Subject: Robot arm for our laser welding stations

Hello,

We build stations that laser-weld stainless sinks and cabinets. We need a six-axis robot arm for them, 400 a year. It works in metal dust and light spatter and reaches between clamps. On our present arms the cables snag and burn.

It must carry 7 kg at the tool face, tool included, and reach 930 mm from the base's turning axis to the wrist centre. Speeding up at 1 g, the payload puts 140 N on the tool face. We need 200°/s on the three main axes and 300°/s in the wrist. The arm should swing 150° to either side and tilt its wrist 100° either way. Repeatability is ±0.05 mm.

The tool face is ISO 9409-1-31.5-4-M5. Please include a mount for our 1.5 kg welding head. Its lug is 36 mm wide, with three M5 threads and two 4 mm dowel holes in each side. At the forearm we need an eight-pole M12 socket and two 4 mm air lines at 6 bar.

Our pedestal top is 460 mm square, and the arm's mounting must not overhang it. It has twelve M10 threads, three to a corner, at 128/128, 163/133 and 143/172 mm from its centre lines. With head and mounting, everything must stay under 80 kg for our hoist.

Our cabinet supplies 220 V drives, for 2,250 W of motors in all. Stations may stand unpowered for six months and must then know their position. If a drive runs away at full speed with full load, the three main axes must be stopped mechanically, without damage to the structure (ISO 10218-1).

We would like to pay no more than €11,000 an arm, without welding head and cabinet. Processes and suppliers are up to you.

Regards,
Purchasing, welding stations

**Design reasoning**

**What the stretched arm asks**

I start with the worst posture, the arm level and straight. I split the 930 mm into 20 mm from axis 1 to axis 2, 435 mm of upper arm, and a forearm of 468 mm that lies 82 mm above axis 3: 20 + 435 + √(468² + 82²) = 930. The tool face lies 90 mm beyond the wrist centre, so its lever about axis 2 is 1.0 m.

The payload asks 7 × 9.81 × 1.0 = 69 N m of axis 2. I estimate the links with their contents at 13.3, 7.7, 4.5 and 1.8 kg, with centres 0.15, 0.47, 0.72 and 0.92 m out, which adds about 103 N m. The total is 172 N m at rest. To speed the payload up at 1 g, about 13.6 kg m² has to gain 9.81 rad/s², which asks another 133 N m, so 305 in all.

**Gears without play**

A planetary gearbox with 3 arcminutes of play would let the wrist wander 0.8 mm at 930 mm, so ±0.05 mm rules it out. I take strain wave units with built-in crossed roller bearings on all six axes, and catalogue servo motors with brakes.

- **Axis 1:** 750 W, 1:1 belt, 100:1. The unit is rated 137 N m and peaks at 333. The stretched arm has about 14.4 kg m², so the peak gives 23 rad/s² and full speed in 0.2 s.
- **Axis 2:** 750 W, 120:1. The unit is rated 178 N m and peaks at 353. At 70% efficiency the motor holds 2.4 × 120 × 0.7 = 202 N m.
- **Axis 3:** 400 W, 100:1. It needs 39 N m for the payload and about 24 for the links; the unit is rated 87 and the motor holds 91.
- **Axes 4 and 5:** 150 W and 100 W, rated 27 and 18 N m. With the payload's centre 80 mm ahead of the tool face, either can see 7 × 9.81 × 0.17 = 12 N m.
- **Axis 6:** 100 W, 50:1, rated 7 N m. The payload 60 mm off its axis asks 4.1.

The motors total 2,250 W. The fastest turn at 5,000 rpm at full axis speed, and their limit is 6,000.

**Getting the cables through the joints**

The cables have to go inside. On axis 2, a hollow gear with a cantilevered arm would give them a simple way through. But the hollow unit that suits axis 1 is rated 137 N m, and axis 2 needs 172. A larger one would add mass and need a belt.

So I use forks. On axes 2 and 3 a cup unit drives through one cheek, and a hollow hub in the other carries a second bearing. Motor tail and cables pass through that hub. The bearing's inner ring slides on the hub, so only the reducer places the link sideways. The price is width, 286 mm at the turret, and a fork floor that limits the swing.

Axes 1 and 4 have no free cheek. There I do use hollow units, with the motor beside them on a belt and an acetal sleeve between the cables and the fast shaft. Axis 5 has its motor in the forearm, a belt in the left cheek and a hollow hub in the right.

Two looms run from the base. At axes 2 and 3 each rolls in a U on a nylon drum, with bend radii of 18 and 14 mm. Jacketed cable would not bear that, so the leads are loose fine-stranded cores in a screening sleeve. Axes 1, 4 and 5 twist the looms over free lengths of 480, 530 and 370 mm; the worst is 190° over 0.53 m, or 358° a metre. A connector in the elbow lets the forearm be wired on the bench.

**Castings**

The upper arm would need a billet of about 200 × 174 × 595 mm, which is 56 kg of aluminium, most of it chips. Die casting would need six tools for 400 arms a year. The price aim therefore points to sand casting in A356, heat-treated to T6. Iron is 2.7 times as dense and, with the same walls, would break the 80 kg limit.

Sand casting asks for draft of 1 to 2°, 2 mm of machining stock, and openings that carry the cores. Nominal walls are 5 to 6.5 mm, and about 10 in the small wrist. The arm's waist, taken as a box of 122 × 112 mm with 6 mm walls, has a section modulus of about 91,000 mm³, so the 353 N m peak of axis 2 puts only 4 MPa on it. A runaway stop, 39 kN at 94 mm from the axis, brings about 40, and A356-T6 yields at about 165; forks and openings are still to be calculated.

Most openings are shut by ABS covers on foam gaskets. Moulding forms their bosses, counterbores and feet in one shot. One forearm cover fits both sides, so nine covers need eight moulds.

Discs, hubs and motor adapters are turned aluminium, and the motor plates are laser-cut steel. The tool flange is turned C45.

**Stopping a runaway**

*Axis 1* has about 251 J to lose, arm and drive together. Over 40 mm of crush that peaks near 13 kN (½ × 13 kN × 40 mm = 260 J). A fixed stop at 84 mm radius would lose 10° to pin and dog and 27° to the stroke, leaving at most ±143°. So the pin under the turret meets a slider, which runs in a groove between two long buffers and gives ±170°. Its dog is 12 × 20 mm; 13 kN at 14 mm above its shoe, with the root fillets left out, bends it with about 380 MPa, which calls for tempered 42CrMo4.

*Axis 2* lands on polyurethane bars in the turret's fork: 150 J, 8 mm, 39 kN. Over 22 × 90 mm that is 20 MPa. The turret is solid beneath them, and a frame is cast across the arm where it lands.

*Axis 3* has an M16 stop screw between two buffers, and a third buffer under the elbow's nose for the forward end.

**Foot and head**

The pedestal's holes lie outside a compact foot. A 460 mm square steel plate, 12 mm thick, takes its twelve bolts and has four M12 threads on a 180 mm square for the casting. It weighs 20 kg. A round dowel and a diamond pin locate the foot.

The welding head hangs at 45° between two 4 mm aluminium cheeks on a 36 mm rib. Dowels place it, so it can be changed without shimming.

**Assembly and service**

The foot is built first: stop parts, turret with its reducer, then belt and motor from below. It is bolted to the plate. The upper arm is lowered into its fork, disc and hub take its weight, and the motor slides in through the hub. The elbow follows with the forearm and wrist already fitted. Most covers and the head come last.

An M8 thread in the elbow takes an eye bolt for lifting. Gauge pins set each axis to zero.

**Check against the brief**

- **7 kg and 140 N:** met on calculation with the load's centre at the tool face, at 172 of 178 N m rated and 305 of 353 peak. That rating concerns life; the unit bears a mean of about 1.6 × 178 = 285 N m. With the centre 80 mm ahead, the peak is about 311, but axis 2 holds 177 N m at rest, and an error of 1% in my masses would take it over its rating. If the 2 kg of head and bracket came on top of the 7 kg, axis 2 would hold about 190 N m, above its rating but under the motor's 202.
- **Reach:** met, 930 mm.
- **Speeds:** met in short moves, with the main axes at 225 to 270°/s and the wrist at 375 to 600°/s. Raising the stretched arm at 200°/s takes 172 × 3.5 / 0.7 = 860 W of a 750 W motor, so it can't be kept up without pauses; the buyer's cycle must allow them.
- **Swing and tilt:** met for the arm itself, ±170° and ±120°. A welding head that is turned back toward the forearm meets it before 100° of tilt. This stays open: unless the buyer can always turn it away, the bracket must hold it farther out.
- **Repeatability:** to be tested.
- **Mass:** met, about 70 kg estimated.
- **Pedestal, tool face, head, M12 socket and air lines:** met, with a 460 mm plate, four M5 on 31.5 mm, a 36 mm rib, eight poles and 10 bar unions.
- **220 V, 2,250 W:** met.
- **Six months unpowered:** met on calculation. 2.6 Ah at 0.3 mA is 8,700 h; I count on ten months. A second cell input allows a change with the power off.
- **Runaway stops:** to be tested. On axis 2 the castings would meet only about half a degree beyond the front buffer's full stroke. On axis 3 a backward crash may scrape the elbow cover, and a forward one with the forearm upside down presses the air fittings' plugs against the arm. Before release both axes must stop earlier, by a taller front buffer and a longer stop lug. After such a crash the buffers are changed, and the zeros and the axis 4 bearing are checked.
- **Cables:** met for the arm's own as to snagging and burning; their life in bending and twist is to be tested. The main cable hangs behind the base, and the head's fibre and hoses stay outside, where they can still snag and burn; the forearm has a tapped rib for a holder, but neither this holder nor a spatter sleeve for them is in the model yet. How the ABS bears spatter is to be tested. Ordinary ABS burns on once it is lit, so the covers are of a flame-retardant grade, UL 94 V-0, which costs somewhat more.
- **Dust:** not shown. Gaskets, a V-ring and sealed bearings guard the housings; the reducers' maker must confirm their seals.
- **Between clamps:** open. The forearm is 142 mm wide; the buyer must name the gaps.
- **Price:** not costed; quotes must settle it. Sand castings, catalogue drives and the shared forearm cover serve it.

One need in service is missed: belt 1 can only be reached with the arm lifted off its plate. Nobody may reach under it while it hangs, so before release it needs a service stand that holds it by the foot, open below and safe against tipping. Still to be worked out are the stand's frame, its hold on the foot, the room to draw motor 1 out downward, and a footprint that keeps about 50 kg from tipping in any posture. The model doesn't include this stand.

design.py (build123d, millimetres) builds the pieces and their assembly, and ends with product, the parts list, where each made piece names the folder of its shop programs. Its other words: bodies: what moves as one, the first standing still; joins: how the copies of a body hold; joints: a tree, each at 0 in the pose drawn; couples: gears, screws, belts and cables; cables: drawn only; order: each copy with the way it comes from, and how far; show: about six seconds of the product at work; stands: false if it is held, hung or bolted down; mounted: what a wall, door or bench holds; yearly: how many are made in a year; spec: the ratings, loads, sizes and flows of such a product; drives: what moves each axis; tools: tool points with their payload. Part 1 of 5:

FILE: design.py
"""Six-axis robot arm, 7 kg payload and 930 mm reach, with a laser welding head.

Each link is drawn in its own frame: x forward, y to the robot's left, z up.
"""
import functools
import math
from bisect import bisect
from collections import defaultdict, namedtuple
from itertools import accumulate
from types import SimpleNamespace as Sizes

from build123d import *


# ---------------------------------------------------------------- axes
SHOULDER_X, SHOULDER_Z = 20, 375  # axis 2 from the middle of the foot
UPPER_ARM = 435  # axis 2 to axis 3
ELBOW_RISE = 82  # axis 4 above axis 3
FOREARM = 468  # axis 3 to the wrist centre, along axis 4
WRIST = 90  # wrist centre to the tool face
POSE = (-10.5, 14, 8.5, 38, 22, -42)  # from the upright arm with a level forearm
RANGES = ((-170, 170), (-100, 125), (-155, 75), (-190, 190), (-120, 120), (-360, 360))  # the forks' floors end axes 2 and 3
RATINGS = ((137, 333, 270), (178, 353, 225), (87, 157, 270), (27, 70, 375), (18, 40, 375), (7, 18, 600))  # rated and peak N m, degrees a second
OVERTRAVEL = 0.5  # degrees from the software limit to the buffers of axes 1, 2, 3 and 5; axes 4 and 6 have software limits only

# ---------------------------------------------------------------- shop standards
X, Y, Z = Vector(1, 0, 0), Vector(0, 1, 0), Vector(0, 0, 1)
UP = (Align.CENTER, Align.CENTER, Align.MIN)
DRAFT = 1.5  # of castings and mouldings
STOCK = 2  # left on castings for machining
LEAD = 0.5  # lead-in chamfer of seats and spigots
EDGE_BREAK = 0.4  # chamfer on the cut edges of a piece that is too heavy to tumble
PLAY, WIDE_PLAY = 0.03, 0.12  # a spigot is this much under its bored seat; over 100 the seat is milled
TIGHT = 0.02  # a seat that grips is this much under its dowel or small bearing
# Of two dowels one is a diamond pin, which lets the holes' distance stray by 2% of its diameter. Its shoulder and the floor of a blind hole shut it in.
DIAMOND = Sizes(land=0.25, play=0.01, shank=0.75, flank=30)  # the head's lands and undersize, and the shank, as shares of the diameter
BEARING_GRIP = 0.03  # the same for a large bearing (N7), which takes 0.02 of its C3 clearance of 0.03 or more. All outer rings are set with retaining compound, which holds them when warm
JOURNAL_PLAY, HARD_COAT = 0.04, 0.025  # a hub's journal is turned this much under its bearing, and hard anodising brings it up to g6
CREEP_RING = Sizes(cord=1.5, depth=1.2, width=2)  # an O-ring in the journal keeps the inner ring from turning, and lets it slide
FLOAT = 0.5  # from a support bearing's inner ring to the shoulder of its hub
RUN = 0.1  # between the parts of a bought unit, a side
GASKET, GASKET_T, GASKET_W = 1.3, 2, 5  # gap, closed-cell foam sheet, width
COVER_WALL, COVER_GRIP, COVER_THREAD = 2.6, 4, 6
PITCH = {3: 0.5, 4: 0.7, 5: 0.8, 6: 1, 8: 1.25, 10: 1.5, 12: 1.75, 14: 1.5, 16: 2}  # M14 is the fine thread of the grease plugs
TAP_DRILL = {3: 2.5, 4: 3.3, 5: 4.2, 6: 5, 8: 6.8, 10: 8.5, 12: 10.2, 14: 12.5, 16: 14}
CLEAR = {3: 3.4, 4: 4.5, 5: 5.5, 6: 6.6, 8: 9, 10: 11, 12: 13.5}
HEAD = {3: 5.5, 4: 7, 5: 8.5, 6: 10, 8: 13, 10: 16, 12: 18}  # ISO 4762
KEY = {3: 2.5, 4: 3, 5: 4, 6: 5, 8: 6, 10: 8, 12: 10}
POINT = 140  # drill point angle
# Black ISO 4762 screws are class 12.9. All but the earth and cover screws are set with thread locker, and the flanges of reducers, motors and connector plates with liquid gasket
BUFFER_T = 20  # all buffers are cast polyurethane: those of axis 2 of 95 Shore A, the others of 55 Shore D

# ---------------------------------------------------------------- skins
# Upright rows: z, back x, front x, half width, fullness (2 is an ellipse, 6 nearly square).
TURRET_ROWS = [(206, -107, 107, 107, 2), (240, -104, 107, 109, 2.15), (290, -85, 106, 128, 3.1), (335, -69, 107, 141, 4.1), (SHOULDER_Z, -68, 108, 143, 4.5)]
ARM_ROWS = [(0, -87, 87, 70, 12), (40, -82, 81, 70, 11), (100, -64, 61, 64, 6.5), (170, -62, 50, 61, 4.8), (240, -66, 44, 68, 4.4), (310, -70, 38, 90, 4.1),
            (355, -72, 41, 109, 4.2), (385, -73, 55, 120, 4.3), (412, -73, 69, 126, 4.4), (UPPER_ARM, -73, 73, 128, 4.5)]
# Lying rows: x, bottom z, top z, half width, fullness below and above.
ELBOW_ROWS = [(-66, 4, 50, 50, 5, 5), (-56, -22, 82, 60, 7, 6), (-30, -58, 116, 64, 10, 6.5), (10, -85, 131, 64.5, 12, 7), (48, -72, 133, 64.5, 11, 6), (84, 19, 134, 62, 4.5, 4.4),
              (110, 28, 134, 59, 3.2, 3.3), (137, 31, 135, 54, 2.3, 2.5)]
FOREARM_ROWS = [(130, -48, 48, 55, 4.5, 4.5), (165, -49, 49, 62, 4.6, 4.6), (235, -51, 51, 69, 4.8, 4.8), (330, -50, 50, 71, 5, 5), (420, -48, 48, 71, 5, 5), (FOREARM, -48, 48, 71, 5, 5)]
WRIST_ROWS = [(-36, -40, 40, 34, 7, 7), (0, -43, 43, 35, 9, 9), (22, -42, 42, 35, 9, 9), (38, -39, 39, 35, 5, 5), (54, -36, 36, 35, 2.2, 2.2)]
WRIST_COVER_ROWS = [(-59, -30, 30, 22, 4.5, 4.5), (-54, -35, 35, 26, 5, 5), (-45, -37, 37, 27.5, 6, 6), (-29, -38, 38, 28.5, 7, 7)]
SADDLE_ROWS = [(-125, 267, 8), (-60, 279, 6), (-10, 280, 6), (35, 271, 8), (55, 270, 9), (72, 263.5, 12), (87, 247, 22), (102, 233, 29), (125, 215, 34)]  # floor of the turret's fork: x, z, corner radius
ARM_CROTCH = [(80, 314), (37, 351), (18, 326), (-6, 312), (-32, 305), (-90, 266)]  # floor of the upper arm's fork: x, z
ARM_LIP_R = 6
FOREARM_CROTCH, FOREARM_CROTCH_R = 385, 22

# ---------------------------------------------------------------- bought units
Motor = namedtuple("Motor", "watts torque frame pilot pilot_h pcd screw holes flange stator brake length shaft shaft_l key end_screw amps grams")
MOTOR_750 = Motor(750, 2.4, 80, 70, 3, 90, 6, 4, 8, 72, 106, 128, 19, 35, 6, 6, 4.8, 2800)
MOTOR_400 = Motor(400, 1.3, 60, 50, 3, 70, 5, 4, 7, 68, 98, 118, 14, 30, 5, 5, 2.8, 1500)
MOTOR_150 = Motor(150, 0.48, 40, 30, 2.5, 46, 4, 2, 5, 56, 82, 100, 8, 20, 3, 3, 1.6, 720)
MOTOR_100 = Motor(100, 0.32, 40, 30, 2.5, 46, 4, 2, 5, 49, 75, 93, 8, 20, 3, 3, 1.1, 600)
PLUG = Sizes(width=11, depth=12, length=14, proud=4.5, apart=12)  # keyed power and encoder plugs, on the brake's rear face
# Rated torques are the catalogue's, at 2000 rpm; a unit bears a mean of about 1.6 times that. The cup units and the hollow unit 20 are of the high-torque series.
# Cup units: the flange's rear face is z = 0, the output face z = out.
# adapter, collar, pilot: length, flange and spigot of the motor adapter; reach: of the motor's screws into it.
Cup = namedtuple("Cup", "size ratio rated od flange pcd n screw body out disc disc_t spigot spigot_l cord teeth_d out_pcd out_n out_screw adapter collar pilot reach bore start motor grams")
CUP_32 = Cup(32, 120, 178, 138, 12, 125, 12, 6, 113, 45, 80, 15, 100, 5, 2, 81, 55, 8, 10, 19, 8, 100, 8, 26, 0, MOTOR_750, 3200)
CUP_25 = Cup(25, 100, 87, 107, 10, 96, 10, 5, 86, 37, 67, 12, 78, 4, 1.5, 63.5, 42, 8, 8, 16, 5, 86, 7, 20, 0, MOTOR_400, 1500)
CUP_14 = Cup(14, 50, 7, 70, 7, 63, 8, 3, 56, 25, 31, 9, 42, 2.5, 1, 35.5, 13, 6, 3, 12, 4, 56, 5, 7, 22.5, MOTOR_100, 480)  # its output is drilled to order, inside the tool flange's recess
DRIVE_PINS = Sizes(d=4, length=9, pcd=25, depth=4)  # two diamond pins carry the torque from the axis 6 output to the tool flange, and leave the centring to its pilot
# Hollow units: the fixed ring's face is z = 0, the turning flange's face z = out.
Hollow = namedtuple("Hollow", "size ratio rated ring ring_pcd ring_n ring_screw od flange out pcd n screw boss boss_h teeth_d shaft bore collar collar_l collar_pcd collar_screw ring_start sleeve_pcd grams")
HOLLOW_32 = Hollow(32, 100, 137, 115, 100, 16, 5, 142, 22, 46, 132, 12, 5, 90, 6, 81, 44, 36, 54, 14, 45, 4, 0, 54, 4300)
HOLLOW_20 = Hollow(20, 50, 33, 70, 46, 12, 4, 90, 17, 36, 82, 12, 3, 56, 4, 51, 26, 21, 34, 14, 27.5, 3, 15, 36, 1350)
FLAT_17 = Sizes(size=17, ratio=80, rated=18, od=74, flange=6, pcd=67, n=12, screw=3, body=60, body_l=8.5, out=11, disc=44, disc_t=8.5, out_pcd=26, out_n=8, out_screw=5,
                teeth_d=43, boss=30, boss_h=9, shaft=8, shaft_end=22, key=3, grams=480)
Bearing = namedtuple("Bearing", "name d od width grams")
BEARING_2, BEARING_3, BEARING_5 = Bearing("6822", 110, 140, 16, 500), Bearing("6818", 90, 115, 13, 280), Bearing("6807", 35, 47, 7, 30)
INPUT_BEARINGS = {"outer": (Bearing("688", 8, 16, 5, 4), 4), "inner": (Bearing("685", 5, 11, 5, 2), -8)}  # either side of the flat unit's wave generator, with their z
Tooth = namedtuple("Tooth", "name pitch width back land height round face rim")
HTD_5M = Tooth("HTD 5M", 5, 15, 1.17, 0.57, 2.06, 1.49, 17, 1.5)
HTD_3M = Tooth("HTD 3M", 3, 9, 0.85, 0.38, 1.17, 0.87, 10, 1.2)
Belt = namedtuple("Belt", "tooth teeth driven driver")
BELT_1, BELT_4, BELT_5 = Belt(HTD_5M, 84, 40, 40), Belt(HTD_3M, 59, 40, 25), Belt(HTD_3M, 104, 24, 24)
Clip = namedtuple("Clip", "d width hole reach")
LARGE_CLIP, SMALL_CLIP = Clip(14.5, 10, 4.5, 16), Clip(8.5, 10, 4.5, 10.5)
CLIP_BAND, CLIP_LINER = 0.8, 1.5
TIE = Sizes(d=14, band=1.2, width=4.8, eye=9, eye_t=2, reach=16, drop=8, tilt=35)  # drawn tight round a loom, which climbs out of the cheek at the tilt
WIDE_TIE_D = 16.5  # round a loom and the bar of a cable drum
LUG_T, LUG_D, LUG_BARREL = 1.6, 8, Sizes(d=4.2, bore=2.6, x=(7, 14))  # ring terminal for one or two wires of 1.5 mm2, M4
TOOTHED_WASHER, SPRING_WASHER = Sizes(bore=4.3, d=8, t=0.5, teeth=11), Sizes(bore=4.3, d=9, t=1)  # DIN 6798 A and DIN 6796, as tightened; free, they stand 1.5 and 1.3 high
V_RING = Sizes(seat=190, section=6.5, body=6, fitted=8, lip=1.2, squeeze=0.2, free=172)  # type VL, as fitted; free, it has that bore and is 10.5 wide
GREASE_PLUG = Sizes(thread=14, length=12, collar=19, collar_t=3, key=6, key_depth=7, ring=18, ring_t=1.5)  # DIN 908, on a DIN 7603 ring
CELL_D, CELL_L = 14.5, 50.5  # IEC ER14505
SPACER_D, SPACER_H = 6, 5
POST = Sizes(thread=3, hexagon=5.5, length=80, male=6, female=7)  # hexagon spacer
LOW_SCREW = Sizes(d=4, length=8, head_h=2.8, key=2.5)  # DIN 7984
GROMMET = Sizes(bore=6, hole=9, lip=11, lip_t=1.5)
STOP_SCREW = Sizes(d=16, length=45, hexagon=24, head=10)  # ISO 4017, class 10.9
IN_LINE = Sizes(body=(30, 16), flange=44, flange_t=2, screws=37, front=12, plug=22)  # connector between the arm's and the forearm's harness
SOCKET = Sizes(thread=16, pitch=1.5, flange=20, flange_t=4, nose=14, nose_h=9, tail=13, nut=19, nut_t=4)  # M12 panel socket, IEC 61076-2-101
FITTING = Sizes(thread=8, pitch=0.75, hexagon=10, hexagon_h=3, top=14, tail=12, tube=4, insert=12, plug_l=32)  # push-in bulkhead union
CONNECTOR = Sizes(flange=(93, 43), flange_t=3, screws=(83, 32), cutout=(62, 35), body=(73, 43), housing_h=24, hood_h=42, gland=34, gland_l=20, cable=24)  # size 10B, IEC 61984

# ---------------------------------------------------------------- mounting plate and base
PLATE, PLATE_T, PLATE_R = 460, 12, 15
PLATE_HOLES, PLATE_HOLE_D = ((128, 128), (163, 133), (143, 172)), 12  # at each corner
FOOT, FOOT_T, FOOT_R, FOOT_BOLTS, FOOT_BOLT = 220, 20, 20, 180, 12
FOOT_EDGE_R, FOOT_BLEND, BASE_PARTING, BOX_EDGE_R = 5, 6, 14, 14
DOWEL, DOWEL_Y, DOWEL_DEPTH = 8, 103, 11
DRUM_R, DRUM_TOP, BASE_WALL = 109.5, 211, 6.5
BOX_FRONT, BOX_BACK, BOX_TOP, BOX_HALF, BOX_R = -60, -190, 194, (73, 65), 22
BASE_RECESS, BASE_RECESS_D, BASE_MOUTH_D, BOTTOM_T = 8, 188, 164, 3
BOTTOM_SCREWS = [(88, 0), (44, 76), (44, -76), (-44, 76), (-44, -76), (-140, 56), (-140, -56)]
DECK, DECK_T, DECK_PILOT, DECK_HOLE, WELL_D = 188, 12, 3, 76, 194  # seat of the axis 1 reducer
MOTOR_1_Z, MOTOR_1_PLATE_T = 142, 6
MOTOR_1_POSTS = [(-59, 43), (-59, -43), (-160, 28), (-160, -28)]
MOTOR_1_PATH = [(8, 0, 0), (0, 0, -200)]  # the motor's way out, which first slackens the belt
WINDOW_W, WINDOW_Z = 80, (30, 168)  # behind the connector plate
REAR_PLATE = Sizes(width=108, z=(18, 183), t=6, screws=[(y, z) for y in (-47, 47) for z in (28, 100, 173)],
                   connector=(0, 145), socket=(0, 111), air=[(-26, 111), (26, 111)], board=(0, 71), cell=(0, 48), grommet=(-20, 48), earth=(-33, 40))  # y, z
BATTERY = Sizes(z=59, size=(84, 80), r=8, height=25, edge_r=5.5, screws=(72, 68))  # cover over the cell and its board, outside the connector plate
BOARD = Sizes(size=(64, 36), t=1.6, screws=(56, 28), cell_plugs=[(-5, -10), (17, -10)], outlets=[(x, 7) for x in (-20, -12, -4, 4, 12, 20)])
BASE_EARTH = Vector(-173, -51, 20)
BASE_CLIPS = [Vector(-25, y, 30) for y in (70, -70)]  # posts for the looms' clips, which are screwed on from below
BOTTOM_TAIL = (BOX_BACK + 2, 126, 142)
SPOT_D, SPOT_DEPTH = 22, 2  # under the foot bolts
PULLEY_1_Z, SLEEVE_1 = 151.5, Sizes(od=34, bore=29, flange=64, length=94)
# Axis 1 stop. A pin under the turret's back meets the dog of a slider, which runs between the turret's underside and the floor of a shut groove in the deck, and crushes one of two long buffers.
# At full speed the stretched arm with its payload brings 160 J and the drive 91: 40 mm of crush, 26 degrees and 13 kN, which press 125 MPa on the pin's hole and bend the dog with 370
STOP_1 = Sizes(r=84, pin=16, length=55, proud=17, groove=25, depth=24, reach=76, wall=8, buffer=17, shoe=52, dog=12, thick=20, root=6, gap=1)
STOP_1_COVER = Sizes(t=4, reach=88, notch=34, screw_r=65, screws=(42, 62, 82))  # keeps the buffers in their groove; degrees to either side
ZERO_1 = Sizes(r=107.5, d=5, depth=8)  # with an axis at zero, a gauge pin lies in a notch or hole of both its links

# ---------------------------------------------------------------- forks of axes 2 and 3
# y of: the inner link's side, the cheek's inside, the seats of disc and hub, the cover seam. Angles count forward from the top. zero: radius, angle, gauge pin.
# legs: radius and y of the moving and the fixed leg of the looms' U.
AXIS_2 = Sizes(centre=Vector(SHOULDER_X, 0, SHOULDER_Z), side=70, cheek=72, seat=86, hub_seat=79, seam=106, stop=262, wall=6.5, cup=CUP_32, bearing=BEARING_2,
               disc=86, disc_pocket=114, disc_pcd=99, disc_n=12, disc_screw=6, disc_t=8, web=14, hub=116, hub_pocket=136, hub_bore=103, hub_flange=134, hub_pcd=124, hub_n=8, hub_screw=4, hub_t=5, hub_sink=3,
               zero=(84.5, -35, 6), wall_t=10, notch=(66, 97), tie=(38, -64), legs=((55, -91.5), (50, -128)), earth=(-48, -90), range=RANGES[1],
               screws=[(56, 49), (-50, 55), (62, -53), (-62, -53), (-15, -104)])
AXIS_3 = Sizes(centre=Vector(0, 0, UPPER_ARM), side=66, cheek=68, seat=80, hub_seat=75, seam=93, stop=333, wall=6, cup=CUP_25, bearing=BEARING_3,
               disc=68, disc_pocket=91, disc_pcd=78, disc_n=10, disc_screw=5, disc_t=7, web=12, hub=95, hub_pocket=114, hub_bore=83, hub_flange=113, hub_pcd=103, hub_n=8, hub_screw=4, hub_t=5, hub_sink=3,
               stop_r=56, zero=(70, 0, 6), wall_t=10, notch=(60, 80), tie=(35, -52), legs=((44, -87.5), (37, -115)), earth=(-44, -76), range=RANGES[2],
               screws=[(59, 18), (-16, 60), (-58, -22), (-10, -90)])
# Axis 2 stop. The upper arm lands on a white buffer that is sunk into the floor of the turret's fork, which is solid there; a frame inside the arm takes the blow.
# At full speed the stretched arm with its payload brings 105 J, and rotor and weight 45 more: 8 mm of crush, 5 degrees and 39 kN. Casting would meet casting at +131 and -107 degrees.
# front, rear: x, z and tilt of the pockets' floors. The rear buffer is a plain bar; the front one lies flush, and its bar is a rib under a skin, with room to swell on either side
STOP_2 = Sizes(width=22, length=90, height=18, edge=2, play=2, front=(63, 249, 24), rear=(-64, 275, -6), solid=(-48, 42, 54))
INLAY = Sizes(size=(66, 120), r=22, gap=0.5, skin=3, rib_x=-4)  # the front pocket and its buffer
ARM_FRAME = Sizes(z=(90, 110), width=84, windows=((-48, 4), (18, 48)))  # y of the windows
# Axis 3 stop. A screw through the foot of the left cheek runs in a groove round the reducer, and meets a buffer at either end of a lug that is keyed into the elbow.
# Full speed brings 46 J: 7 mm of crush and 13 kN, which bend the screw with 640 MPa
STOP = Sizes(groove=18, buffer=(16, 12), tail=7, key=24, key_play=0.3, screw=6, sink=7, boss=36)
# Forward, the forearm has no room for that stroke: a buffer under the elbow's nose lands on the lip of the upper arm, and takes most of the blow.
THROAT = Sizes(at=Vector(101, 0, 32), size=(16, 40), r=5, height=17, slope=19, edge=1, gap=1, depth=10)  # the pocket's floor; the buffer's face slopes as the lip does
LEFT_NOTCH = (-30, 22)  # joins the left cheek's cores, clear of the stop screw: middle, width
# A drum turns with motor 2 or 3 and carries the looms through the hub. Angles count from its bottom
DRUM = Sizes(wall=2, sleeve=1.9, gap=1, draft=0.6, shut_off=3.5, rim=11, rim_t=1.5, ear=(6.4, 8), ear_t=3, bridge=7, tie=76, window=69)
RIM = 7  # flange under each cover
TURRET_FOOT, TURRET_FLOOR = 213, 12
POINTER = (6, 13, 21)  # rib on the turret's front, over the zero mark

# ---------------------------------------------------------------- elbow, forearm, wrist
ELBOW_R, ELBOW_WALL, NOSE, NOSE_WALL = 70, 5.5, 132, 10
ELBOW_CUP = 7  # a cup, so far outside the reducer's flange, carries its seat all round; it tapers behind the seat, where the tools for the nose pass
ELBOW_LID_ANGLE, ELBOW_LID_OFFSET = 50, 71  # the cover's seat leans back
ELBOW_LID_SCREWS = [(u, side * y) for u, y in ((-8, 30), (86, 54)) for side in (-1, 1)]  # along the seat, across
ELBOW_LID_HOLE = (-10, 99, 108)  # from, to, width
MOTOR_4_ANGLE, MOTOR_4_X, MOTOR_PLATE_T = 229, 62, 4
MOTOR_4_POSTS = [(-38, 84), (36, 86)]  # y, z
PULLEY_4_X, SLEEVE_4 = 71, Sizes(od=19.5, bore=16, flange=44, length=73)
MOTOR_4_PATH = [(0, 3, 3.5), (-14, -2, 2.5), (-23, 2, 15), (-120, 2, 2)]  # the motor's way out, which first slackens the belt
PANEL = Sizes(x=10, t=3, screws=[(-5, 115.5), (9, 115.5)], earth=(24, 115.5), connector=(6, 95), air=[(-1, 78), (12, 78)],
              outline=[(37, 85), (28, 105), (15, 106), (15, 120), (-11, 120), (-17, 105), (-17, 85), (-8, 70), (20, 70)])  # harness plate in the elbow: y, z
PANEL_ARM = Sizes(y=(23, 37), z=75.5, bend=3, relief=80, tip=6)  # bent forward from its foot, for the clip on axis 4
# The loom of axis 4 is gripped by a clip on that axis in the elbow, and by one in the forearm's right opening. Between them it is coiled: x, radius and degrees
CLIP_4_X, FOREARM_CLIP = 54, (217, -4)
COIL = [(142, 0, 0), (159, 5, 75), (177, 19, 115), (187, 26, 145), *((192 + 3 * k, 28, 175 + 55 * k) for k in range(11)), (226, 29, 760), (231, 37, 825)]
ELBOW_BOSS = ((PANEL.x - STOCK, 48), (-13, 30), (111.5, 140))  # carries it, and the lifting thread
EYE = Sizes(at=Vector(34, 0, 130.5), thread=8, depth=15, spot=21)  # for an eye bolt DIN 580 M8: with all axes at zero the arm hangs upright from it
ZERO_4 = Sizes(r=56.5, d=5, depth=6)
SLEEVE_FLANGE_T, SLOT_TRAVEL = 3, 4
FOREARM_ROOT, FOREARM_ROOT_T, FOREARM_WALL = 135, 12, 5
AXIS_5 = Sizes(centre=Vector(FOREARM, 0, 0), side=35, cheek=36.5, seat=44, hub_seat=44, seam=48, stop=205, pocket=76, bearing=BEARING_5,
               hub=39, hub_pocket=62, hub_bore=28, hub_flange=59, hub_pcd=50, hub_n=4, hub_screw=4, hub_t=4, hub_sink=0, zero=(47.5, 55, 4), range=RANGES[4],
               screws=[(x, s * z) for x, z in ((-230, 37), (-128, 38), (-26, 36), (37, 19)) for s in (1, -1)])
STOP_5 = Sizes(r=35, screw=6, length=16, sink=2, groove=8, depth=6, buffer=16, head=11)  # a screw behind the axis, two buffers in a groove in the wrist's right side
FOREARM_MOUTH = (222, 304, 372, 54)  # side openings: from, left one to, right one to, height
MOTOR_5_PLATE, MOTOR_5_SCREWS = (80, 44), [(x, z) for x in (-33, 33) for z in (-13, 13)]
BELT_SLACK = 6  # a motor slides this far toward its reducer, so that the belt passes its pulley's flange
PULLEY_5_Y, CLIP_5, FOREARM_EARTH = 54, (312, 22), (268, -34)
SLACK_TURN = [(-55, 46, -60), (-56, 25, 0), (-55, 23, 55), (-54, 34, 140), (-61, 31, 190), (-64, 21, 230), (-57, 11, 285), (-46, 6, 335)]  # of the wrist's leads, before the axis 5 hub: y, radius and degrees
LINER_5 = Sizes(bore=25, flange=37, flange_t=2, tight=0.08)  # lines the axis 5 hub
MOTOR_TIE = Sizes(x=-23, leads=(6, 22.3), earth=(14.6, 14.6))  # holds the wrist's leads on the brake of motor 6: its front edge, and their y and z
SERVICE = Sizes(x=252, z=48.5, plate=(66, 58), t=3, screws=(56, 48), hole=(44, 38), socket=(4, 0), air=[(-10, -13), (-10, 13)])
RIB_X, RIB, RIB_HOLES = 323, (9, 36, 3.5), 26  # rib for the user's cable holder
WRIST_SEAM, WRIST_FRONT, WRIST_ROOM, WRIST_FACING = -30, 49, (25, 33), 0.5
WRIST_MOUTH, WRIST_EARTH = ((-23, 23), (-22, 27)), (-6, -27.5)  # y, z
WRIST_COVER_PATH, WRIST_SCREW_PATH = [(-8, 0, 0), (-14.5, 0, 12), (0, 0, 120)], [(-36, 0, 0), (0, 0, 120)]  # their ways out of the fork
WRIST_SCREWS = [(y, z) for y in (-18, 18) for z in (-30, 30)]
ZERO_6 = Sizes(wrist=37.5, flange=21, d=3, depth=7)  # notches in line with the flange's dowel hole
FLANGE = Sizes(d=40, t=14, pcd=31.5, screw=5, recess=20, recess_depth=7, dowel=5, pilot=2)  # ISO 9409-1-31.5-4-M5

# ---------------------------------------------------------------- welding head
BRACKET = Sizes(plate=(64, 46), t=6, rib=36, rib_t=24, screws=(-22, 0, 22), screw_x=17, cheek_t=4, head_screws=[(48, 42), (48, 14), (48, -12)], margin=7, angle=45,
                dowel=4, dowel_depth=6.5, dowels=[(11.5, -27), (11.5, 27)], head_dowels=[(48, 28), (48, 1)])  # the dowels place the head
HEAD_X, HEAD_TIP = 81, -193  # the beam's line and the nozzle's tip, from the tool face

# Each block of its body: (x, z) corners and half width.
HEAD_BLOCKS = [([(55, 30), (107, 30), (107, 73), (55, 73)], 27),  # collimator and wobble mirror
               ([(72, -27), (103, -23), (139, 18), (108, 34), (72, 34)], 22),  # camera branch
               ([(55, -58), (78, -58), (78, 34), (55, 34)], 21),  # back rail
               ([(42, -20), (60, -20), (60, 49), (42, 49)], BRACKET.rib / 2),  # lug for the bracket
               ([(66, -68), (97, -68), (97, -20), (66, -20)], 19),  # focusing lens
               ([(64, -90), (98, -90), (98, -69), (64, -69)], 17),  # drawer of the protective glass
               ([(68, -75), (94, -75), (94, -60), (68, -60)], 14)]
HEAD_BRANCH = Sizes(at=(121, 0, 12), way=Z.rotate(Axis.Y, 30), d=32, length=33)
HEAD_GROOVES = ((60, 67), (-48, 29))
HEAD_SCREW_MARKS = [(64, 21, -53, 5), (116, 22, 17, 3), *((x, 17, z, 3) for x in (73, 89) for z in (-75, -84))]  # x, y, z, diameter
HEAD_COLLAR, HEAD_CAP, HEAD_HOLDER = (73, 92, 34), ((30, 30), 124), -90
HEAD_TUBE = [(13, HEAD_HOLDER), (13, -103), (10, -106), (10, -113), (6.5, -116), (6.5, -135), (9.5, -135), (9.5, -163), (8, -165)]  # radius, z
HEAD_STUBS, HEAD_STUB_H = [(68, -21), (64, -6)], 30
HEAD_INLET, HEAD_MOTOR = 6, ((63, 105), (26, 40), (34, 69))  # the fibre's offset from the beam; the wobble motor's housing
HEAD_KNOB, HEAD_SOCKET = ((98, 0, -80), 12, 9), ((128, 22, 14), 9, 14)  # place, diameter, length
HEAD_BAIL = Sizes(half=19, top=131, r=9, wire=3)  # holds the fibre's cap

# ================================================================ geometry helpers
def facing(at, way):
    """The plane at a point whose normal is way."""
    return Plane(origin=at, x_dir=Y if abs(Vector(way).X) > 0.5 else X, z_dir=way)


def on(at, way, turn=0):
    return facing(at, way).location * Rot(0, 0, turn)


def polar(r, angle):
    return r * math.cos(math.radians(angle)), r * math.sin(math.radians(angle))


def circle_of(at, way, pcd, n, start=0):
    """The points of a bolt circle."""
    return [facing(at, way).from_local_coords(polar(pcd / 2, start + 360 * k / n)) for k in range(n)]


def grid(size, centre=(0, 0)):
    return [(centre[0] + u * size[0] / 2, centre[1] + v * size[1] / 2) for u in (-1, 1) for v in (-1, 1)]


def revolved(*outline):
    """A solid of revolution about z through (radius, z) corners."""
    return Solid.revolve(Face(Wire.make_polygon([(r, 0, z) for r, z in outline])), 360, Axis.Z)


def rod(at, way, d, length):
    return Solid.make_cylinder(d / 2, length, facing(at, way))


def tube(bore, d, low, high):
    return revolved((bore / 2, low), (d / 2, low), (d / 2, high), (bore / 2, high))


def block(x, y, z):
    return Solid.make_box(x[1] - x[0], y[1] - y[0], z[1] - z[0], Plane((x[0], y[0], z[0])))


def slab(at, way, size, r, height, taper=0):
    """A prism on a rounded rectangle."""
    with BuildSketch(mode=Mode.PRIVATE) as outline:
        RectangleRounded(*size, r)
    return prism(outline.sketch, facing(at, way), height, taper)


def prism(sketch, plane, height, taper=0):
    face = sketch.faces()[0].moved(plane.location)
    return Solid.extrude_taper(face, plane.z_dir * height, taper) if taper else Solid.extrude(face, plane.z_dir * height)


def across(outline, half):
    """A prism along y through (x, z) corners."""
    return Solid.extrude(Face(Wire.make_polygon([(x, -half, z) for x, z in outline])), Y * 2 * half)


def ridge(at, way, half):
    """All that lies beyond the stock of a face along the pull; the stock rises to the parting for draft."""
    rise = math.tan(math.radians(DRAFT))
    plane = Plane(origin=at, x_dir=Y, z_dir=way)
    outline = [(-200, STOCK + (half - 200) * rise), (0, STOCK + half * rise), (200, STOCK + (half - 200) * rise), (200, 300), (-200, 300)]
    return Solid.extrude(Face(Wire.make_polygon([plane.from_local_coords((u, -300, h)) for u, h in outline])), plane.y_dir * 600)


def largest(shape):
    return max(shape.solids(), key=lambda solid: solid.volume)


def quarter(half, depth, fullness, lean):
    """Thirteen evenly spaced points on a quarter of a superellipse, and their spacing."""
    turns = [k * math.pi / 400 for k in range(201)]
    rise = [math.sin(t) ** (2 / fullness) for t in turns]
    fine = [((depth - lean * r) * math.cos(t) ** (2 / fullness) if k < 200 else 0, half * r) for k, (t, r) in enumerate(zip(turns, rise))]
    run = [0, *accumulate(math.dist(a, b) for a, b in zip(fine, fine[1:]))]
    spots = [(bisect(run, s := run[-1] * k / 12) - 1, s) for k in range(1, 12)]
    between = [tuple(a + (b - a) * (s - run[i]) / (run[i + 1] - run[i]) for a, b in zip(fine[i], fine[i + 1])) for i, s in spots]
    return [fine[0], *between, fine[-1]], run[-1] / 12


def section(z, back, front, half, full_back, full_front, steep):
    """Four splines round a link at height z, leaning in from the parting y = 0 by the draft, and by more where back or front run steeply."""
    edges = []
    for sx, sy, fullness in ((1, 1, full_front), (-1, 1, full_back), (-1, -1, full_back), (1, -1, full_front)):
        lean = half * math.tan(math.radians(DRAFT)) * max(1, steep[sx > 0] / 1.25)
        points, step = quarter(half, (front - back) / 2, fullness, lean)
        ways = [Vector(-sx * lean, sy * half, 0).normalized() * step, Vector(-sx * step, 0, 0)]
        edges.append(Edge.make_spline([Vector((back + front) / 2 + sx * u, sy * v, z) for u, v in points], ways, parameters=list(range(len(points))), scale=False))
    return edges


def even(rows, count, level_ends):
    """Rows at even steps, on curves that pass through the given ones and never overshoot them."""
    steps = [math.hypot(b[0] - a[0], max(abs(v - u) for u, v in zip(a[1:4], b[1:4]))) for a, b in zip(rows, rows[1:])]
    rates = [[(v - u) / h for u, v in zip(a, b)] for a, b, h in zip(rows, rows[1:], steps)]
    level = [1, 0, 0, 0, 0, 0]
    inner = [[2 * p * q / (p + q) if p * q > 0 else 0 for p, q in zip(a, b)] for a, b in zip(rates, rates[1:])]
    slopes, out = [level if level_ends[0] else rates[0], *inner, level if level_ends[1] else rates[-1]], []
    for i in range(count):
        s, k = i * sum(steps) / (count - 1), 0
        while k < len(steps) - 1 and s > steps[k]:
            s, k = s - steps[k], k + 1
        t, h = s / steps[k], steps[k]
        out.append([(1 + 2 * t) * (1 - t) ** 2 * a + t * (1 - t) ** 2 * h * p + t * t * (3 - 2 * t) * b + t * t * (t - 1) * h * q
                    for a, b, p, q in zip(rows[k], rows[k + 1], slopes[k], slopes[k + 1])])
    return out


def limb(rows, wall, heads, count):
    """A smooth link along z through rows, or with wall the room inside it. heads: that end is turned round a joint's axis."""
    rows = even([(*row[:5], row[-1]) for row in rows], count, heads)
    near = [(rows[max(k - 1, 0)], rows[min(k + 1, count - 1)]) for k in range(count)]
    steep = [[1 if (k == 0 and heads[0]) or (k == count - 1 and heads[1]) else min(math.hypot(1, (b[i] - a[i]) / (b[0] - a[0])), 3) for i in (1, 2, 3)] for k, (a, b) in enumerate(near)]
    rows = [(z, back + wall * s[0], front - wall * s[1], half - wall * s[2], *full) for (z, back, front, half, *full), s in zip(rows, steep)]
    cuts = [section(*row, s) for row, s in zip(rows, steep)]
    faces = [face for face in Solid.make_loft([Wire(cut) for cut in cuts]).faces() if face.geom_type != GeomType.PLANE]
    for head, row, cut, way in ((heads[0], rows[0], cuts[0], Y), (heads[1], rows[-1], cuts[-1], -Y)):
        axis = Axis(((row[1] + row[2]) / 2, 0, row[0]), way)
        faces += [Face.revolve(edge, 180, axis) for edge in (cut[0], cut[3])] if head else [Face(Wire(cut))]
    return Solid(Shell(faces)).fix()


def lying(rows, wall=0, heads=(False, False), count=14):
    """The same along x."""
    upright = limb([(x, -top, -bottom, half, above, below) for x, bottom, top, half, below, above in rows], wall, heads, count)
    return upright.transform_shape(Plane(origin=(0, 0, 0), x_dir=-Z, z_dir=X).reverse_transform)


# ================================================================ machined features
# way points out of the material; at and points lie at the mouth; the features reach depth into the piece.
class Flat(namedtuple("Flat", "name way at size r height")):
    """A face or pocket floor at `at`, cleared over a rounded rectangle to height above it."""

    def solids(self):
        return [slab(self.at, self.way, self.size, self.r, self.height)]


class Seat(namedtuple("Seat", "name way at d depth cored inner fit lead", defaults=(False, False))):
    """A round bore. cored: the hole that is there before; inner: the hole in its floor; fit: H7; lead: chamfered."""

    def solids(self):
        r, over = self.d / 2, 2 * STOCK
        mouth = [(r, -LEAD), (r + LEAD + 1, 1), (r, 1)] if self.lead else []
        return [revolved((0, -self.depth), (r, -self.depth), *mouth, (r, over), (0, over)).moved(on(self.at, self.way))]


class Holes(namedtuple("Holes", "name way points d depth kind", defaults=("drill",))):
    """Drilled, reamed ("ream"), flat-bottomed ("sink") or tapped ("tap") holes; d and depth are those of the finished part."""

    @property
    def drill(self):
        return TAP_DRILL[self.d] if self.kind == "tap" else round(self.d - 0.2, 1) if self.kind == "ream" else self.d

    @property
    def drill_depth(self):
        return self.depth + (2 * PITCH[self.d] if self.kind == "tap" else 1 if self.kind == "ream" else 0)

    @property
    def cone(self):
        return 0 if self.kind == "sink" else self.drill / 2 / math.tan(math.radians(POINT / 2))

    def solids(self):
        step = [(self.drill / 2, -self.depth), (self.d / 2, -self.depth)] if self.drill != self.d else []
        hole = revolved((0, -self.drill_depth - self.cone), (self.drill / 2, -self.drill_depth), *step, (self.d / 2, 1), (0, 1))
        return [hole.moved(on(point, self.way)) for point in self.points]


class Arc(namedtuple("Arc", "name way at r start end width depth")):
    """A round-ended slot on a circle about `at`, counter-clockwise from start to end."""

    def solids(self):
        with BuildSketch(mode=Mode.PRIVATE) as slot:
            SlotArc(Edge.make_circle(self.r, start_angle=self.start, end_angle=self.end), self.width)
        return [prism(slot.sketch, facing(self.at - self.way * self.depth, self.way), self.depth + STOCK)]


class Groove(namedtuple("Groove", "name way at bore d depth")):
    """A ring groove in a face."""

    def solids(self):
        return [tube(self.bore, self.d, -self.depth, STOCK).moved(on(self.at, self.way))]


def machine(features):
    """Cuts the features out of the part that is being built: faces and bores first, then holes."""
    for kinds in ((Flat,), (Seat, Arc, Groove), (Holes,)):
        cutters = [solid for feature in features if isinstance(feature, kinds) for solid in feature.solids()]
        if cutters:
            add(cutters, mode=Mode.SUBTRACT)


def thread_depth(screw, engaged):
    """How deep a hole is tapped for a screw that reaches so far into it."""
    return engaged + math.ceil(3.2 * PITCH[screw]) / 2


def centres(belt):
    """The distance between the axes of a belt's pulleys."""
    r1, r2 = (n * belt.tooth.pitch / (2 * math.pi) for n in (belt.driven, belt.driver))
    distance = belt.teeth * belt.tooth.pitch / 2
    for _ in range(20):
        a = math.asin((r1 - r2) / distance)
        distance = (belt.teeth * belt.tooth.pitch - r1 * (math.pi + 2 * a) - r2 * (math.pi - 2 * a)) / (2 * math.cos(a))
    return distance


# ================================================================ base
# Each casting is its outside, with machining stock, less its core, less its machined features.
MOTOR_1_X = -centres(BELT_1)
MOTOR_1_SEAT = MOTOR_1_Z + MOTOR_1_PLATE_T
FOOT_POINTS = [Vector(x * FOOT_BOLTS / 2, y * FOOT_BOLTS / 2, FOOT_T) for x in (-1, 1) for y in (-1, 1)]
DOWEL_POINTS = [Vector(0, y, 0) for y in (-DOWEL_Y, DOWEL_Y)]
WELL_FLOOR = DECK + DECK_PILOT
STOP_1_FLOOR = WELL_FLOOR - STOP_1.depth
STOP_1_POINTS = [Vector(*polar(STOP_1_COVER.screw_r, s * angle), WELL_FLOOR) for s in (1, -1) for angle in STOP_1_COVER.screws]
RING_1_POINTS = circle_of((0, 0, DECK - DECK_T), -Z, HOLLOW_32.ring_pcd, HOLLOW_32.ring_n)
REAR_POINTS = [Vector(BOX_BACK, y, z) for y, z in REAR_PLATE.screws]
BASE_CUTS = [
    Flat("foot", -Z, Vector(0, 0, 0), (FOOT + 40, FOOT + 40), 10, STOCK + 1),
    Flat("underside of the box", -Z, Vector(-140, 0, BASE_RECESS), (170, 152), 10, BASE_RECESS + 1),
    Seat("recess for the bottom plate", -Z, Vector(0, 0, 0), BASE_RECESS_D, BASE_RECESS, BASE_MOUTH_D, BASE_MOUTH_D),
    Seat("screw face under the deck", -Z, Vector(0, 0, DECK - DECK_T - STOCK), HOLLOW_32.ring_pcd + 12, STOCK, 0, DECK_HOLE - 2 * STOCK),
    *(Seat("motor post", -Z, Vector(x, y, MOTOR_1_SEAT - STOCK), 17, STOCK, 0, 0) for x, y in MOTOR_1_POSTS),
    Holes("earth post", -Z, [BASE_EARTH - Z * STOCK], 14, STOCK, "sink"),
    Holes("clip posts", -Z, [p - Z * STOCK for p in BASE_CLIPS], 14, STOCK, "sink"),
    Holes("earth screw", -Z, [BASE_EARTH], 4, thread_depth(4, 9), "tap"),
    Holes("clip screws", -Z, BASE_CLIPS, 4, thread_depth(4, 9), "tap"),
    Holes("motor plate screws", -Z, [Vector(x, y, MOTOR_1_SEAT) for x, y in MOTOR_1_POSTS], 6, thread_depth(6, 10), "tap"),
    Holes("bottom plate screws", -Z, [Vector(x, y, BASE_RECESS) for x, y in BOTTOM_SCREWS], 4, thread_depth(4, 7), "tap"),
    Holes("dowels", -Z, DOWEL_POINTS, DOWEL, DOWEL_DEPTH, "ream"),
    Holes("foot bolts", -Z, [p - Z * FOOT_T for p in FOOT_POINTS], CLEAR[FOOT_BOLT], FOOT_T + 1),
    Seat("rim", Z, Vector(0, 0, DRUM_TOP + STOCK), 2 * DRUM_R + 4, STOCK, 0, WELL_D - 8),
    Seat("well", Z, Vector(0, 0, DRUM_TOP), WELL_D, DRUM_TOP - DECK - DECK_PILOT, WELL_D - 8, DECK_HOLE - 2 * STOCK),
    Seat("reducer seat", Z, Vector(0, 0, DECK + DECK_PILOT), HOLLOW_32.ring, DECK_PILOT, 0, DECK_HOLE - 2 * STOCK, True, True),
    Seat("pulley hole", Z, Vector(0, 0, DECK), DECK_HOLE, DECK_T + 1, DECK_HOLE - 2 * STOCK, DECK_HOLE),
    Holes("reducer screws", Z, [p + Z * DECK_T for p in RING_1_POINTS], CLEAR[HOLLOW_32.ring_screw], DECK_T + 1),
    Arc("stop groove", Z, Z * WELL_FLOOR, STOP_1.r, -STOP_1.reach, STOP_1.reach, STOP_1.groove, STOP_1.depth),
    Holes("stop cover screws", Z, STOP_1_POINTS, 4, thread_depth(4, 8), "tap"),
    Holes("zero notch", Z, [Vector(ZERO_1.r, 0, DRUM_TOP)], ZERO_1.d, ZERO_1.depth, "sink"),
    Holes("spot faces", Z, FOOT_POINTS, SPOT_D, SPOT_DEPTH, "sink"),
    Flat("connector face", -X, Vector(BOX_BACK, 0, BOX_TOP / 2), (160, BOX_TOP + 20), 10, 10),
    Holes("connector plate screws", -X, REAR_POINTS, 4, thread_depth(4, 7), "tap"),
]


def box_section(x, half, bottom, top, r, low_r):
    """The rear box across x, widest at the parting."""
    lean = math.tan(math.radians(DRAFT))
    with BuildSketch(mode=Mode.PRIVATE) as outline:
        right = [(half - 3 * lean * (BASE_PARTING - bottom), bottom), (half, BASE_PARTING), (half - lean * (top - BASE_PARTING), top)]
        Polygon(*right, *[(-y, z) for y, z in reversed(right)], align=None)
        fillet(outline.vertices().group_by(Axis.Y)[-1], r)
        if low_r:
            fillet(outline.vertices().group_by(Axis.Y)[0], low_r)
    return outline.sketch.faces()[0].moved(Plane.YZ.offset(x).location).outer_wire()


@functools.cache
def base_outside():
    lean, back = math.tan(math.radians(1)), BOX_BACK - STOCK
    top, well = DRUM_TOP + STOCK, DECK + DECK_PILOT + STOCK
    foot = slab(Z * BASE_PARTING, Z, (FOOT, FOOT), FOOT_R, FOOT_T - BASE_PARTING, 2)
    foot = foot.fillet(FOOT_EDGE_R, foot.edges().group_by(Axis.Z)[-1])
    blend = rod(Z * FOOT_T, Z, 2 * (DRUM_R + FOOT_BLEND - 0.5), FOOT_BLEND - 0.5) - Solid.make_torus(DRUM_R + FOOT_BLEND - 0.2, FOOT_BLEND, Plane.XY.offset(FOOT_T + FOOT_BLEND + 0.05))
    rounding = [(back - 6 + BOX_EDGE_R * (1 - math.sin(a)), BOX_EDGE_R * (1 - math.cos(a))) for a in map(math.radians, (0, 18, 36, 54, 72))]
    sections = [box_section(x, BOX_HALF[1] - less, BASE_RECESS - STOCK, BOX_TOP - less, BOX_R - less, 5) for x, less in rounding]
    box = Solid.make_loft([box_section(BOX_FRONT, BOX_HALF[0], BASE_RECESS - STOCK, BOX_TOP, BOX_R, 5), sections[0]], True) + Solid.make_loft(sections)
    slope = across([(back - 4, BASE_PARTING), (back, BOX_TOP + 1), (back - 20, BOX_TOP + 1), (back - 20, 0), (back - 3, 0)], 90)
    with BuildPart() as outside:
        add([foot, slab(Z * BASE_PARTING, -Z, (FOOT, FOOT), FOOT_R, BASE_PARTING + STOCK, 2)])
        add(revolved((0, BASE_PARTING), (DRUM_R, BASE_PARTING), (DRUM_R - lean * (top - BASE_PARTING), top), (WELL_D / 2 - STOCK, top), (WELL_D / 2 - STOCK - 1, well), (0, well)))
        add(blend & slab(Z * FOOT_T, Z, (FOOT - 2 * FOOT_EDGE_R - 1,) * 2, FOOT_R, FOOT_BLEND, 30))
        add(box - slope - rod((0, 0, well - 5), Z, WELL_D + 2, 30))
        with BuildSketch(Plane.XY.offset(well)):  # the stop groove, as cast
            SlotArc(Edge.make_circle(STOP_1.r, start_angle=-STOP_1.reach, end_angle=STOP_1.reach), STOP_1.groove - 3 * STOCK)
        extrude(amount=-STOP_1.depth, taper=DRAFT, mode=Mode.SUBTRACT)
    return outside.part


def stop_pad():
    """Under the front half of the deck, round the stop groove."""
    return tube(HOLLOW_32.ring + 4, 2 * DRUM_R, STOP_1_FLOOR - STOP_1.wall, DECK) & block((0, DRUM_R), (-DRUM_R, DRUM_R), (0, DECK))


def clip_post(at):
    """A post with a rib to the drum's wall."""
    return [rod(at - Z * STOCK, Z, 12, 18), block((at.X - 4, at.X + 4), sorted((at.Y, math.copysign(DRUM_R, at.Y))), (at.Z + 3, at.Z + 14))]


@functools.cache
def base_core():
    lean, wall, under = math.tan(math.radians(1)), BASE_WALL, DECK - DECK_T - STOCK
    inside = DRUM_R - wall
    with BuildPart() as core:
        add(revolved((0, -STOCK), (BASE_MOUTH_D / 2, -STOCK), (BASE_MOUTH_D / 2, FOOT_T), (inside - 6, FOOT_T), (inside, FOOT_T + 6), (inside - lean * (under - FOOT_T), under - 2),
                     (inside - 12, under + 6), (68, under + 6), (60, under), (DECK_HOLE / 2 - STOCK, under), (DECK_HOLE / 2 - STOCK, DECK + DECK_PILOT + STOCK), (0, DECK + DECK_PILOT + STOCK)))
        room = Solid.make_loft([box_section(x, half - wall, -STOCK, BOX_TOP - wall, BOX_R - wall, 0) for x, half in zip((BOX_FRONT + 10, BOX_BACK + 9), BOX_HALF)], True)
        add(room - rod((0, 0, under + 6), Z, 2 * DRUM_R - 2, 30) - rod((0, 0, under), Z, 124, 30))
        add(slab((BOX_BACK + 12, 0, sum(WINDOW_Z) / 2), -X, (WINDOW_W, WINDOW_Z[1] - WINDOW_Z[0]), 8, 20))
        add([rod((x, y, MOTOR_1_SEAT - STOCK), Z, 15, 50) for x, y in MOTOR_1_POSTS], mode=Mode.SUBTRACT)
        lugs = [(x, y) for x, y in BOTTOM_SCREWS if x < BOX_FRONT]
        add([slab((x, y + math.copysign(8, y), -STOCK - 1), Z, (12, 28), 5.9, FOOT_T + STOCK + 2) for x, y in lugs], mode=Mode.SUBTRACT)
        add([rod(BASE_EARTH - Z * STOCK, Z, 12, 18), block((BOX_BACK, BASE_EARTH.X), (-BOX_HALF[0], BASE_EARTH.Y), (BASE_EARTH.Z + 3, BASE_EARTH.Z + 14))], mode=Mode.SUBTRACT)
        add([stop_pad(), *(part for at in BASE_CLIPS for part in clip_post(at))], mode=Mode.SUBTRACT)
    return core.part


@functools.cache
def make_base():
    with BuildPart() as base:
        add(base_outside())
        add(base_core(), mode=Mode.SUBTRACT)
        machine(BASE_CUTS)
    return base.part


# ================================================================ forks: what the turret and the upper arm share
def beside(axis, y, u=0, w=0):
    """A point on a fork, u ahead of its axis and w above it."""
    return axis.centre + Vector(u, y, w)

def disc_points(axis):
    return circle_of(beside(axis, axis.seat), Y, axis.disc_pcd, axis.disc_n)


def hub_points(axis):
    return circle_of(beside(axis, -axis.hub_seat), -Y, axis.hub_pcd, axis.hub_n, 180 / axis.hub_n - 90)


def cover_points(axis, side):
    return [beside(axis, side * axis.seam, u, w) for u, w in axis.screws]


def about(y, r, angle):
    """A point about the y axis, at an angle forward from the top."""
    u, w = polar(r, 90 - angle)
    return Vector(u, y, w)


def zero_hole(axis, centre, y, depth):
    """The notch in a cheek's edge, or the hole in the link beside it."""
    r, angle, d = axis.zero
    return Holes("zero mark", Y if y > 0 else -Y, [centre + about(y, r, angle)], d, depth, "sink")


def tie_point(axis, s):
    """s = 1: the front loom's; s = -1: the rear one's."""
    return beside(axis, -axis.seam, s * axis.tie[0], axis.tie[1])


def fork_sides(axis):
    """Each cheek as (side, what it carries, its bore, its pocket, the y of its seat)."""
    return (1, "output disc", axis.disc, axis.disc_pocket, axis.seat), (-1, "support hub", axis.hub, axis.hub_pocket, axis.hub_seat)


def fork_cuts(axis):
    top, cuts = axis.centre.Z + 110, []
    for side, name, bore, pocket, seat in fork_sides(axis):
        way, cored = Y * side, bore - 2 * STOCK
        cuts += [Flat("cover face", way, Vector(axis.centre.X, side * axis.seam, (axis.stop + top) / 2), (220, top - axis.stop), 10, 22),
                 Seat(f"pocket for the {name}", way, beside(axis, side * axis.seam), pocket, axis.seam - seat, pocket - 2 * STOCK, cored),
                 Seat(f"seat of the {name}", way, beside(axis, side * seat), bore, seat - axis.cheek + 1, cored, bore, True, True),
                 Holes("cover screws", way, cover_points(axis, side), 4, thread_depth(4, 7), "tap")]
    return cuts + [Holes("output disc screws", Y, disc_points(axis), axis.disc_screw, axis.seat - axis.cheek + 2, "tap"),
                   zero_hole(axis, axis.centre, axis.seam, axis.seam - axis.cheek + 1),
                   Holes("support hub screws", -Y, hub_points(axis), axis.hub_screw, axis.hub_seat - axis.cheek + 2, "tap"),
                   Holes("loom ties and earth screw", -Y, [*(tie_point(axis, s) for s in (1, -1)), beside(axis, -axis.seam, *axis.earth)], 4, thread_depth(4, RIM), "tap")]


def fork_mouth(axis, side, pocket):
    """The opening under a cover: the pocket, and a notch below it, which on the right takes the cables."""
    (middle, width), reach = LEFT_NOTCH if side > 0 else (0, axis.notch[0]), axis.notch[1]
    with BuildSketch(mode=Mode.PRIVATE) as mouth:
        Circle(pocket / 2 - STOCK)
        with Locations((-middle, -reach / 2)):
            RectangleRounded(width, reach, 10)
    return mouth.sketch


def side_plane(axis, y):
    """A sketch plane on a fork's side whose y is up."""
    return Plane(origin=beside(axis, y), x_dir=X if y < 0 else -X, z_dir=Y if y > 0 else -Y)


def fork_core(axis):
    """The cored pockets and bores of both cheeks."""
    cores = []
    for side, _, bore, pocket, seat in fork_sides(axis):
        cores += [prism(fork_mouth(axis, side, pocket), side_plane(axis, side * (seat + STOCK)), axis.seam - seat),
                  rod(beside(axis, side * (axis.cheek - 1)), Y * side, bore - 2 * STOCK, seat - axis.cheek + 5)]
    return cores


def stop_screw_boss(axis):
    return rod(beside(axis, axis.cheek, 0, -axis.stop_r), Y, STOP.boss, axis.seam - axis.cheek)


def cover_rooms(axis):
    """Where the two covers of a fork lie, beyond the stock."""
    low, y = axis.stop + STOCK, axis.seam + STOCK
    corners = [(y, low + 2), (y + 40, low), (y + 40, 700), (y, 700)]
    return [Solid.extrude(Face(Wire.make_polygon([(-200, side * v, z) for v, z in corners])), X * 400) for side in (1, -1)]


def reducer_floor(axis):
    """The y of the wall that the reducer is screwed to."""
    return axis.side - 1 - axis.cup.out - axis.cup.collar


def stop_floor(axis):
    """The y of the floor of the axis 3 stop groove."""
    return axis.side - 1 - BUFFER_T


def key_radius(axis):
    return axis.stop_r + STOP.groove / 2 + 3


def key_point(axis, y):
    """The lug's key lies opposite the middle of the stop screw's travel."""
    return about(y, key_radius(axis), -sum(axis.range) / 2)


def inner_link_cuts(axis, stop=()):
    """Seats in the link that lies between the cheeks, about its origin. Those of a stop follow the pocket, and make room for the tools."""
    cup, bearing = axis.cup, axis.bearing
    floor = reducer_floor(axis)
    return [Seat("reducer pocket", Y, Y * axis.side, cup.od + 2, axis.side - floor, cup.od - STOCK, cup.pilot - 2 * STOCK), *stop,
            Seat("adapter seat", Y, Y * floor, cup.pilot, axis.wall_t + 1, cup.pilot - 2 * STOCK, cup.pilot, True, True),
            Holes("reducer screws", Y, circle_of(Y * floor, Y, cup.pcd, cup.n), cup.screw, axis.wall_t + 2 * PITCH[cup.screw], "tap"),
            zero_hole(axis, Vector(), axis.side, 11),
            Seat("bearing seat", -Y, -Y * axis.side, bearing.od - BEARING_GRIP, bearing.width, bearing.od - 2 * STOCK, bearing.od - 10, True, True)]


def stop_cuts(axis):
    """The stop groove round the reducer's pocket, and the seat of its lug."""
    pocket, depth = axis.cup.od + 2, axis.side - stop_floor(axis)
    return [Seat("stop groove", Y, Y * axis.side, 2 * axis.stop_r + STOP.groove, depth, pocket, pocket),
            Seat("seat of the lug's key", Y, key_point(axis, axis.side), STOP.key, depth, 0, 0),
            Holes("lug screw", Y, [key_point(axis, stop_floor(axis))], STOP.screw, thread_depth(STOP.screw, 12), "tap")]


def inner_link_bosses(axis, d):
    """The wall of diameter d round the mouth of the reducer's pocket, and the boss of the zero mark."""
    return [rod(Y * (stop_floor(axis) - 6), Y, d, 40), rod(about(axis.side - 15, *axis.zero[:2]), Y, 16, 20)]


def key_bosses(axis):
    low = stop_floor(axis)
    return [rod(key_point(axis, low - 6), Y, STOP.key + 16, 40), rod(key_point(axis, low - 19), Y, 16, 20)]


def inner_link_core(axis):
    """The cored bores of that link."""
    cup, bearing = axis.cup, axis.bearing
    floor, reach = reducer_floor(axis), axis.side + 1
    shoulder = bearing.width - STOCK - axis.side
    r = [(cup.od - STOCK) / 2, cup.pilot / 2 - STOCK, bearing.od / 2 - 5, bearing.od / 2 - STOCK]
    return revolved((0, reach), (r[0], reach), (r[0], floor + STOCK), (r[1], floor + STOCK), (r[1], floor - axis.wall_t - 1), (r[2], floor - axis.wall_t - 1), (r[2], shoulder),
                    (r[3], shoulder), (r[3], -reach), (0, -reach)).moved(on((0, 0, 0), Y))


# ================================================================ turret
TURRET_SEAT, TURRET_WELL = DECK + HOLLOW_32.out, HOLLOW_32.od + 2
V_RING_BACK = DRUM_TOP + V_RING.fitted  # the ring turns with the turret, and its lip runs on the base's bare rim
FLANGE_1_POINTS = circle_of((0, 0, TURRET_SEAT), -Z, HOLLOW_32.pcd, HOLLOW_32.n, 15)
TURRET_CUTS = [
    Seat("underside", -Z, Vector(0, 0, TURRET_FOOT - 5), 2 * DRUM_R + 14, 5, 0, TURRET_WELL - 2 * STOCK),
    Seat("well for the reducer", -Z, Vector(0, 0, TURRET_FOOT), TURRET_WELL, TURRET_SEAT - TURRET_FOOT, TURRET_WELL - 2 * STOCK, HOLLOW_32.boss - 2 * STOCK, False, True),
    Seat("reducer seat", -Z, Vector(0, 0, TURRET_SEAT), HOLLOW_32.boss, TURRET_FLOOR + 1, HOLLOW_32.boss - 2 * STOCK, HOLLOW_32.boss, True, True),
    Groove("groove for the V-ring", -Z, Z * TURRET_FOOT, V_RING.seat, V_RING.seat + 16, V_RING_BACK - TURRET_FOOT),
    Holes("reducer screws", -Z, FLANGE_1_POINTS, HOLLOW_32.screw, thread_depth(HOLLOW_32.screw, 8), "tap"),
    Holes("axis 1 stop pin", -Z, [Vector(-STOP_1.r, 0, TURRET_FOOT)], STOP_1.pin - TIGHT, STOP_1.length - STOP_1.proud, "ream"),
    Holes("zero hole", -Z, [Vector(ZERO_1.r, 0, TURRET_FOOT)], ZERO_1.d, ZERO_1.depth, "sink"),
    *fork_cuts(AXIS_2),
]


@functools.cache
def turret_skin(wall=0):
    return limb(TURRET_ROWS, wall, (False, True), 20)


def saddle(wall=0):
    """The gap between the turret's cheeks, or with wall that much more."""
    wires = []
    for x, z, r in even(SADDLE_ROWS, 24, (False, False)):
        with BuildSketch(mode=Mode.PRIVATE) as outline:
            RectangleRounded(2 * (AXIS_2.cheek + wall), 300, r + wall)
        wires.append(outline.sketch.faces()[0].moved(on((x, 0, z - 1.1 * wall + 150), X)).outer_wire())
    return Solid.make_loft(wires)


FRONT_SEAT, REAR_SEAT = (Pos(x, 0, z) * Rot(0, tilt, 0) for x, z, tilt in (STOP_2.front, STOP_2.rear))


def inlay_plan(more, low=0):
    """A prism on the front pocket's outline, grown all round by more, in the pocket's frame."""
    return slab(Z * low, Z, [side + 2 * more for side in INLAY.size], INLAY.r + more, 2 * STOP_2.height - low)


def turret_gap():
    """The gap with the pockets for the axis 2 buffers."""
    u, v = ((side + STOP_2.play) / 2 for side in (STOP_2.width, STOP_2.length))
    return saddle() + [inlay_plan(0).moved(FRONT_SEAT), block((-u, u), (-v, v), (0, STOP_2.height)).moved(REAR_SEAT)]


@functools.cache
def turret_outside():
    with BuildPart() as outside:
        add(turret_skin())
        depth, width, height = POINTER
        tip = TURRET_ROWS[0][2] + depth
        ends = [Wire.make_polygon([(tip - 14, y, TURRET_FOOT - 6), (x, y, TURRET_FOOT - 6), (x - 2, y, top - 9), (tip - 14, y, top + 7)])
                for y, x, top in ((-width / 2, tip - 1, TURRET_FOOT + height - 1), (0, tip, TURRET_FOOT + height), (width / 2, tip - 1, TURRET_FOOT + height - 1))]
        add(Solid.make_loft(ends, True))
        add([ridge((0, 0, TURRET_FOOT), -Z, DRUM_R), *cover_rooms(AXIS_2)], mode=Mode.SUBTRACT)
    return outside.part


@functools.cache
def turret_core():
    axis, floor = AXIS_2, TURRET_SEAT + TURRET_FLOOR
    reach, (rear, front, half), well = axis.seam - RIM, STOP_2.solid, TURRET_WELL / 2 - STOCK
    with BuildPart() as core:
        add(turret_skin(axis.wall))
        add(block((-120, 120), (-reach, reach), (V_RING_BACK + axis.wall, SHOULDER_Z - 52)), mode=Mode.INTERSECT)
        add(saddle(axis.wall), mode=Mode.SUBTRACT)
        add([rod((0, 0, 0), Z, HOLLOW_32.od + 17, floor), block((52, 130), (-110, 110), (0, floor + 1)), block((52, 130), (-70, 70), (0, 300)),
             rod(beside(axis, -axis.hub_seat - STOCK), Y, axis.hub_pocket + 4, axis.seat + axis.hub_seat + 2 * STOCK)], mode=Mode.SUBTRACT)
        add([inlay_plan(axis.wall, -axis.wall).moved(FRONT_SEAT), block((front, 60), (-half, half), (0, 300)), block((-130, rear), (-half, half), (0, 300))], mode=Mode.SUBTRACT)  # solid under the buffers, and round the stop pin
        add(fork_core(axis))
        add(revolved((0, TURRET_FOOT - 6), (well, TURRET_FOOT - 6), (well, TURRET_SEAT - STOCK), (HOLLOW_32.boss / 2 - STOCK, TURRET_SEAT - STOCK),
                     (HOLLOW_32.boss / 2 - STOCK, floor + 1), (0, floor + 1)))
    return core.part


@functools.cache
def make_turret():
    with BuildPart() as turret:
        add(turret_outside())
        add(turret_gap(), mode=Mode.SUBTRACT)
        add(turret_core(), mode=Mode.SUBTRACT)
        machine(TURRET_CUTS)
    return turret.part


# ================================================================ upper arm
STOP_3_POINT = beside(AXIS_3, AXIS_3.seam, 0, -AXIS_3.stop_r)
